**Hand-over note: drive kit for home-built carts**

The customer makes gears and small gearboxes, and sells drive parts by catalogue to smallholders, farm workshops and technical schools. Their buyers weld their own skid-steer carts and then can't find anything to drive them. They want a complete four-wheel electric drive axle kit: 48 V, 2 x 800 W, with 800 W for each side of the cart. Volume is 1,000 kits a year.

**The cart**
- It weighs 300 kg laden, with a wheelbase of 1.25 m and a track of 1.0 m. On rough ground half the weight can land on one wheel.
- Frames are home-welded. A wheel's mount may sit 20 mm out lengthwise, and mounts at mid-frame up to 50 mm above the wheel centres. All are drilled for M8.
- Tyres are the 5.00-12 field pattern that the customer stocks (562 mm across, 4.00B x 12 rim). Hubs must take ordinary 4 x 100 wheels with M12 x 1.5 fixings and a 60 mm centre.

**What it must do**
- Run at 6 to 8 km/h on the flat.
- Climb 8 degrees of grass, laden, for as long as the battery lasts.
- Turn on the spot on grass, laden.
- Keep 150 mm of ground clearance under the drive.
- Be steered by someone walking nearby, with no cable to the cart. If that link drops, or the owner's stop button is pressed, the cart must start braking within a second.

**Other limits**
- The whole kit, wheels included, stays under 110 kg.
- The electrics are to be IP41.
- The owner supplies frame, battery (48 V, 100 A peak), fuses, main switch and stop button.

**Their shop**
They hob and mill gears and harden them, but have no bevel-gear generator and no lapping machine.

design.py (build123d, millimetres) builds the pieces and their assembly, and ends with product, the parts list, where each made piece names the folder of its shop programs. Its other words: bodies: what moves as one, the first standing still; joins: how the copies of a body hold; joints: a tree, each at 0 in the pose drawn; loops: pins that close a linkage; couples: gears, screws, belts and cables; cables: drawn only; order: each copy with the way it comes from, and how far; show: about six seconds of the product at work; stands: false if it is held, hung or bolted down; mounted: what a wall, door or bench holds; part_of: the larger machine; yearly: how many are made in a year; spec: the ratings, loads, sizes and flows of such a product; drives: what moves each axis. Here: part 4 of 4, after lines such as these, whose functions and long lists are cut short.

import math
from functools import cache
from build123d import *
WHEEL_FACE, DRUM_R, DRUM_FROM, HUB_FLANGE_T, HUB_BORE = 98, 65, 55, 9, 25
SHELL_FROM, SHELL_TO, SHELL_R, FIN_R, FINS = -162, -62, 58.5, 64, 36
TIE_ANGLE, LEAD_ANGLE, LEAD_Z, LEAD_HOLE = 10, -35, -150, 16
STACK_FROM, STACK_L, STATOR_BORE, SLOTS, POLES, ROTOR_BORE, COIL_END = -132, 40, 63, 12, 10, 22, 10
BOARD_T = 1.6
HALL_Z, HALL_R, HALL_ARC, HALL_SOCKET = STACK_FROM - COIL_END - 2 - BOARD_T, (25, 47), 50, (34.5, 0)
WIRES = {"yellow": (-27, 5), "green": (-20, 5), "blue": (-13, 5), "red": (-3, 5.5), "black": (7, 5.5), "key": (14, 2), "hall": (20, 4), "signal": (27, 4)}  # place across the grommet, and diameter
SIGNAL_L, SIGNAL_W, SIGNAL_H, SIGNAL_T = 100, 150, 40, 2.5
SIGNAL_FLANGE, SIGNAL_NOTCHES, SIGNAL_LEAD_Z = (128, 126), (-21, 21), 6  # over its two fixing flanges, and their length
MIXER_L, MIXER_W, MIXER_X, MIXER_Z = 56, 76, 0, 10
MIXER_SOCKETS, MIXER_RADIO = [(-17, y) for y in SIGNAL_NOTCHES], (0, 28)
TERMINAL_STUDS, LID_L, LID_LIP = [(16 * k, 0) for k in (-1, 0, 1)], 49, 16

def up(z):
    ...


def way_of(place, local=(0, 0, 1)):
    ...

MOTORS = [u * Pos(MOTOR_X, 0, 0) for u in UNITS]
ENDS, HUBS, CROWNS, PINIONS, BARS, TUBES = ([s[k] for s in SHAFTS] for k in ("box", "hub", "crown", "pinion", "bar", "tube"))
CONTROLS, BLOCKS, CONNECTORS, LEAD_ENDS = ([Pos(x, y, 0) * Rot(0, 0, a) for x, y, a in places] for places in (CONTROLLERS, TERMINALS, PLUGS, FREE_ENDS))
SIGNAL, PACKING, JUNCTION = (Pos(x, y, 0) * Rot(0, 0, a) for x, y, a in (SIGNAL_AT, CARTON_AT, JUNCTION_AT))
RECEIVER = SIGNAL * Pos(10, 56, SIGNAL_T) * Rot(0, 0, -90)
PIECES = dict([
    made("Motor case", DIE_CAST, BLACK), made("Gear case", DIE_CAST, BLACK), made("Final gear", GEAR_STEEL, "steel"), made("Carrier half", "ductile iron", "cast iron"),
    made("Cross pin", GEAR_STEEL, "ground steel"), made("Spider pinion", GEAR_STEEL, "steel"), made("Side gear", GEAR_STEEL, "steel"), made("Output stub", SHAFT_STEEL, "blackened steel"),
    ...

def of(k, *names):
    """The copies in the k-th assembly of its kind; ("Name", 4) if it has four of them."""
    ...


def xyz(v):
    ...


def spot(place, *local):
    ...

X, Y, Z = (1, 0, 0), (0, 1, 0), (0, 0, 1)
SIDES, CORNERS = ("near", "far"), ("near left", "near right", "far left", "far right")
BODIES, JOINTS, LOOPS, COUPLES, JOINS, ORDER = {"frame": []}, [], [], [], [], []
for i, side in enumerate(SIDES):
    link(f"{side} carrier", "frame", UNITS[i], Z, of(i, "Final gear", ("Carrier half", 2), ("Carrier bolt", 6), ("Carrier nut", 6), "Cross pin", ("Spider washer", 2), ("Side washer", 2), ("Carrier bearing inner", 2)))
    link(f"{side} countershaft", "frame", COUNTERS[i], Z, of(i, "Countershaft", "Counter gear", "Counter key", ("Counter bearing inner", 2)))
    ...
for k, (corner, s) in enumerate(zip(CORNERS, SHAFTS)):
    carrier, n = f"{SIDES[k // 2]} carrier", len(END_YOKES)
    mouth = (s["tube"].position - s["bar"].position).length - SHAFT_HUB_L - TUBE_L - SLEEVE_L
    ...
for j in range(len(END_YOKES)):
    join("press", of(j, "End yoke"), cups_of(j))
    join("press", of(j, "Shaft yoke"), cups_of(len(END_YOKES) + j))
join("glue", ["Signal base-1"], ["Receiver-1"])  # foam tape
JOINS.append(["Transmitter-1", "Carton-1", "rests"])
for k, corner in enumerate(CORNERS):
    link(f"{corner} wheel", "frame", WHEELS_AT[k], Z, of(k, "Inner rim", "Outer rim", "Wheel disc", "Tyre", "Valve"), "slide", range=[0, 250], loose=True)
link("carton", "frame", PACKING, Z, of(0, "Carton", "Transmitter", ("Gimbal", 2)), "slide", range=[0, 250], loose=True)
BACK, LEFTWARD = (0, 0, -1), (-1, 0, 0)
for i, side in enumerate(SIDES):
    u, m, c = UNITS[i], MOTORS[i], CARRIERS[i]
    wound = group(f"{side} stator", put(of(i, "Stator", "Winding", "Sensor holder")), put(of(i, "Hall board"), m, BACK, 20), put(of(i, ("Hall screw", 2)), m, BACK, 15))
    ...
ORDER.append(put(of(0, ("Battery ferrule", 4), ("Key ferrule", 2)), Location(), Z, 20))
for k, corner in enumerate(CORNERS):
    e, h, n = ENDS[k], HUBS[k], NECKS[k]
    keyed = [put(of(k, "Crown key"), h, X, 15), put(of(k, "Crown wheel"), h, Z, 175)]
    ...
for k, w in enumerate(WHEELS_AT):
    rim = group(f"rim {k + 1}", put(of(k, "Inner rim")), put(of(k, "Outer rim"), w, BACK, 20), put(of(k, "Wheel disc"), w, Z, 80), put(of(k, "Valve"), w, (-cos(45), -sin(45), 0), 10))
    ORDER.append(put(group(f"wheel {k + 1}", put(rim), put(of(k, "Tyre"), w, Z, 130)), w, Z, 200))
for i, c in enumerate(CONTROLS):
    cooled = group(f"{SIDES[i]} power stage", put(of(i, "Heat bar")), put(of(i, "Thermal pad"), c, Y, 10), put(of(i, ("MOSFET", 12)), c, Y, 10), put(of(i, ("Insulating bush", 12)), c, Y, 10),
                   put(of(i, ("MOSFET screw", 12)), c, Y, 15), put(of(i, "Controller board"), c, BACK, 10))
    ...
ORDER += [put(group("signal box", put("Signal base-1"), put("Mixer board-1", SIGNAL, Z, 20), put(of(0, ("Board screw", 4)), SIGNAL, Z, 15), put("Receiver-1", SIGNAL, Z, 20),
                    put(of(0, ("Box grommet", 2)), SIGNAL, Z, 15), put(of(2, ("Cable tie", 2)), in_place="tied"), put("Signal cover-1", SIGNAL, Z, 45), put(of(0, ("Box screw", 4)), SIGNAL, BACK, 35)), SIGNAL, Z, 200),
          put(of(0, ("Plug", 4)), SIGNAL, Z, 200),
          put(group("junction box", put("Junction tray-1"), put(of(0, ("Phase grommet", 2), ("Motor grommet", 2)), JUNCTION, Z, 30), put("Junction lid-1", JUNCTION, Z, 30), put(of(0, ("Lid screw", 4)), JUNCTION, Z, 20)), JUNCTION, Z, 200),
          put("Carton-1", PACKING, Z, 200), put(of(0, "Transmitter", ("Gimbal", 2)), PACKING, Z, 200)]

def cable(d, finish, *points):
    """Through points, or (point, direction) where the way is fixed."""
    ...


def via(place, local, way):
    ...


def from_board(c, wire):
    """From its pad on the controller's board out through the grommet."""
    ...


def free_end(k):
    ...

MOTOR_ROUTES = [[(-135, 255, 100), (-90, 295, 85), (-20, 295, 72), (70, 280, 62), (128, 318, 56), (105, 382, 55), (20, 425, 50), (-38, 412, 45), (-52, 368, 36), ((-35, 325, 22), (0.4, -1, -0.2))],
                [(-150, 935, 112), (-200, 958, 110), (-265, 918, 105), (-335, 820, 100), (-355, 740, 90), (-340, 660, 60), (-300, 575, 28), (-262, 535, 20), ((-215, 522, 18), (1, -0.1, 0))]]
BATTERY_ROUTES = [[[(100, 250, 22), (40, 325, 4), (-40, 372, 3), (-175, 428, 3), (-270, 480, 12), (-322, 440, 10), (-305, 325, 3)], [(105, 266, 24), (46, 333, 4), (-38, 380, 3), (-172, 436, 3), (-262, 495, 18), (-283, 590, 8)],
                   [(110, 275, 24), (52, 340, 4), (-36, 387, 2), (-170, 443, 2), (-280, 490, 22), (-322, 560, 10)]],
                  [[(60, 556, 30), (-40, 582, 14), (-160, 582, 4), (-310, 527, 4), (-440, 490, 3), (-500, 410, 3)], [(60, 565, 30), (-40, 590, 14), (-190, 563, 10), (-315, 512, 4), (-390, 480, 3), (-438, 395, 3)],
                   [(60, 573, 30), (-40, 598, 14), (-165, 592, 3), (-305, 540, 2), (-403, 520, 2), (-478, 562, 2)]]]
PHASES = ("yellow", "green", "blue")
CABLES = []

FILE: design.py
for i, (m, c, block) in enumerate(zip(MOTORS, CONTROLS, BLOCKS)):
    lead, tail, hall, signal = m * Rot(0, 0, LEAD_ANGLE) * up(LEAD_Z), MOTOR_ROUTES[i][-1], CONNECTORS[i], CONNECTORS[2 + i]
    inward = via(lead, (SHELL_R - 6, 0, 0), LEFTWARD)
    CABLES.append(cable(12, "#f07830 rubber", via(lead, (SHELL_R - 6, 0, 0), X), via(lead, (SHELL_R + 12, 0, 0), X), *MOTOR_ROUTES[i]))
    CABLES.append(cable(2, "white plastic", inward, via(lead, (HALL_SOCKET[0] + 2, 0, HALL_Z - LEAD_Z - 4), LEFTWARD)))
    for wire, (x, _), a in zip(PHASES, TERMINAL_STUDS, (-90, 90, 120)):
        coil = via(lead * Rot(0, 0, a), (41, 0, STACK_FROM - COIL_END - LEAD_Z), (0, math.copysign(1, a), 1))
        CABLES.append(cable(3.5, f"{wire} plastic", inward, via(lead * Rot(0, 0, a / 2), (38, 0, 0), (0, math.copysign(1, a), 0)), coil))
        CABLES.append(cable(4.4, f"{wire} plastic", tail, via(block, (x, 15, 10.5), (0, -1, 0))))
        CABLES.append(cable(WIRES[wire][1], f"{wire} plastic", *from_board(c, wire), via(block, (x, -15, 11), Y)))
    CABLES.append(cable(3, "#e8d8a0 plastic", tail, via(hall, (-17, 0, 6), X)))
    CABLES.append(cable(4, "#7a5a8a plastic", *from_board(c, "hall"), *([(20, 590, 34), (-50, 560, 34), ((-52, 505, 22), (-0.5, -1, -0.4))] if i else []), via(hall, (17, 0, 6), LEFTWARD)))
    CABLES.append(cable(4, "#d86a4a plastic", *from_board(c, "signal"), via(signal, (-17, 0, 6), X)))
    y = SIGNAL_NOTCHES[i]
    CABLES.append(cable(4, "#e0b060 plastic", via(signal, (17, 0, 6), X), via(SIGNAL, (-SIGNAL_L / 2 - 4, y, SIGNAL_LEAD_Z), X), via(SIGNAL, (-SIGNAL_L / 2 + 6.5, y, SIGNAL_LEAD_Z), X),
                        via(SIGNAL, (-31.5, y, 17), (0.3, 0, 1)), via(SIGNAL, (*MIXER_SOCKETS[i], MIXER_Z + BOARD_T + 8), (1, 0, -0.5))))
    for j, (wire, finish) in enumerate((("red", "#d84858 plastic"), ("black", "black plastic"), ("key", "#b05848 plastic"))):
        CABLES.append(cable(WIRES[wire][1], finish, *from_board(c, wire), *BATTERY_ROUTES[i][j], free_end(3 * i + j)))
CABLES.append(cable(3, "black plastic", via(RECEIVER, (0, -14, 6), (0, -1, 1)), via(SIGNAL, (-14, 44, 30), (0.3, -1, 0.3)), via(SIGNAL, (*MIXER_RADIO, MIXER_Z + BOARD_T + 7), BACK)))

# Anaerobic sealant closes the faces of both gearboxes, the motor's flange and the taper plugs, and locks every screw that has no lock nut; it and the gear oil are left undrawn
product = {
    "name": "4WD electric drive kit, 48 V, 2 x 800 W",
    "yearly": 1000,
    "pieces": PIECES,
    "bodies": BODIES,
    "joins": JOINS,
    "joints": JOINTS,
    "loops": LOOPS,
    "couples": COUPLES,
    # The motors are its only brake. With the battery cut off they feed their boards and hold it to a walking pace; parked on a slope it needs a chock.
    "drives": [{"joint": f"{side} carrier", "by": of(i, "Stator", "Rotor"), "rated": 23, "peak": 55, "speed": 1968, "brake": False} for i, side in enumerate(SIDES)],
    "cables": CABLES,
    "order": ORDER,
    "stands": False,
    "part_of": "skid-steer cart",
    "mounted": of(0, ("Motor case", 2), ("Gear case", 2), ("Cable plate", 2), ("End plate", 2), "Signal base", "Junction tray"),
    "show": [{"move": {"near carrier": near, "far carrier": far, "near left side gear": slip, "far left side gear": slip}, "seconds": seconds, "steady": True}
             for near, far, slip, seconds in ((1476, 1476, 0, 2.5), (2214, 738, 180, 2), (1476, 0, 180, 1.5))],
    "spec": {"grams": 102000,
             "volts": 48, "watts": 1600, "ip": 41, "mates": [["Hub-1", "PCD 100"], ["Wheel disc-1", "PCD 100"]],
             "loads": [{"joint": "near carrier", "newton_metres": 55}, {"on": "Hub-1", "newtons": 1500, "way": xyz(way_of(ENDS[0], Y)), "at": xyz(spot(ENDS[0], 0, 0, WHEEL_FACE))}]},  # half of 300 kg on one wheel
}
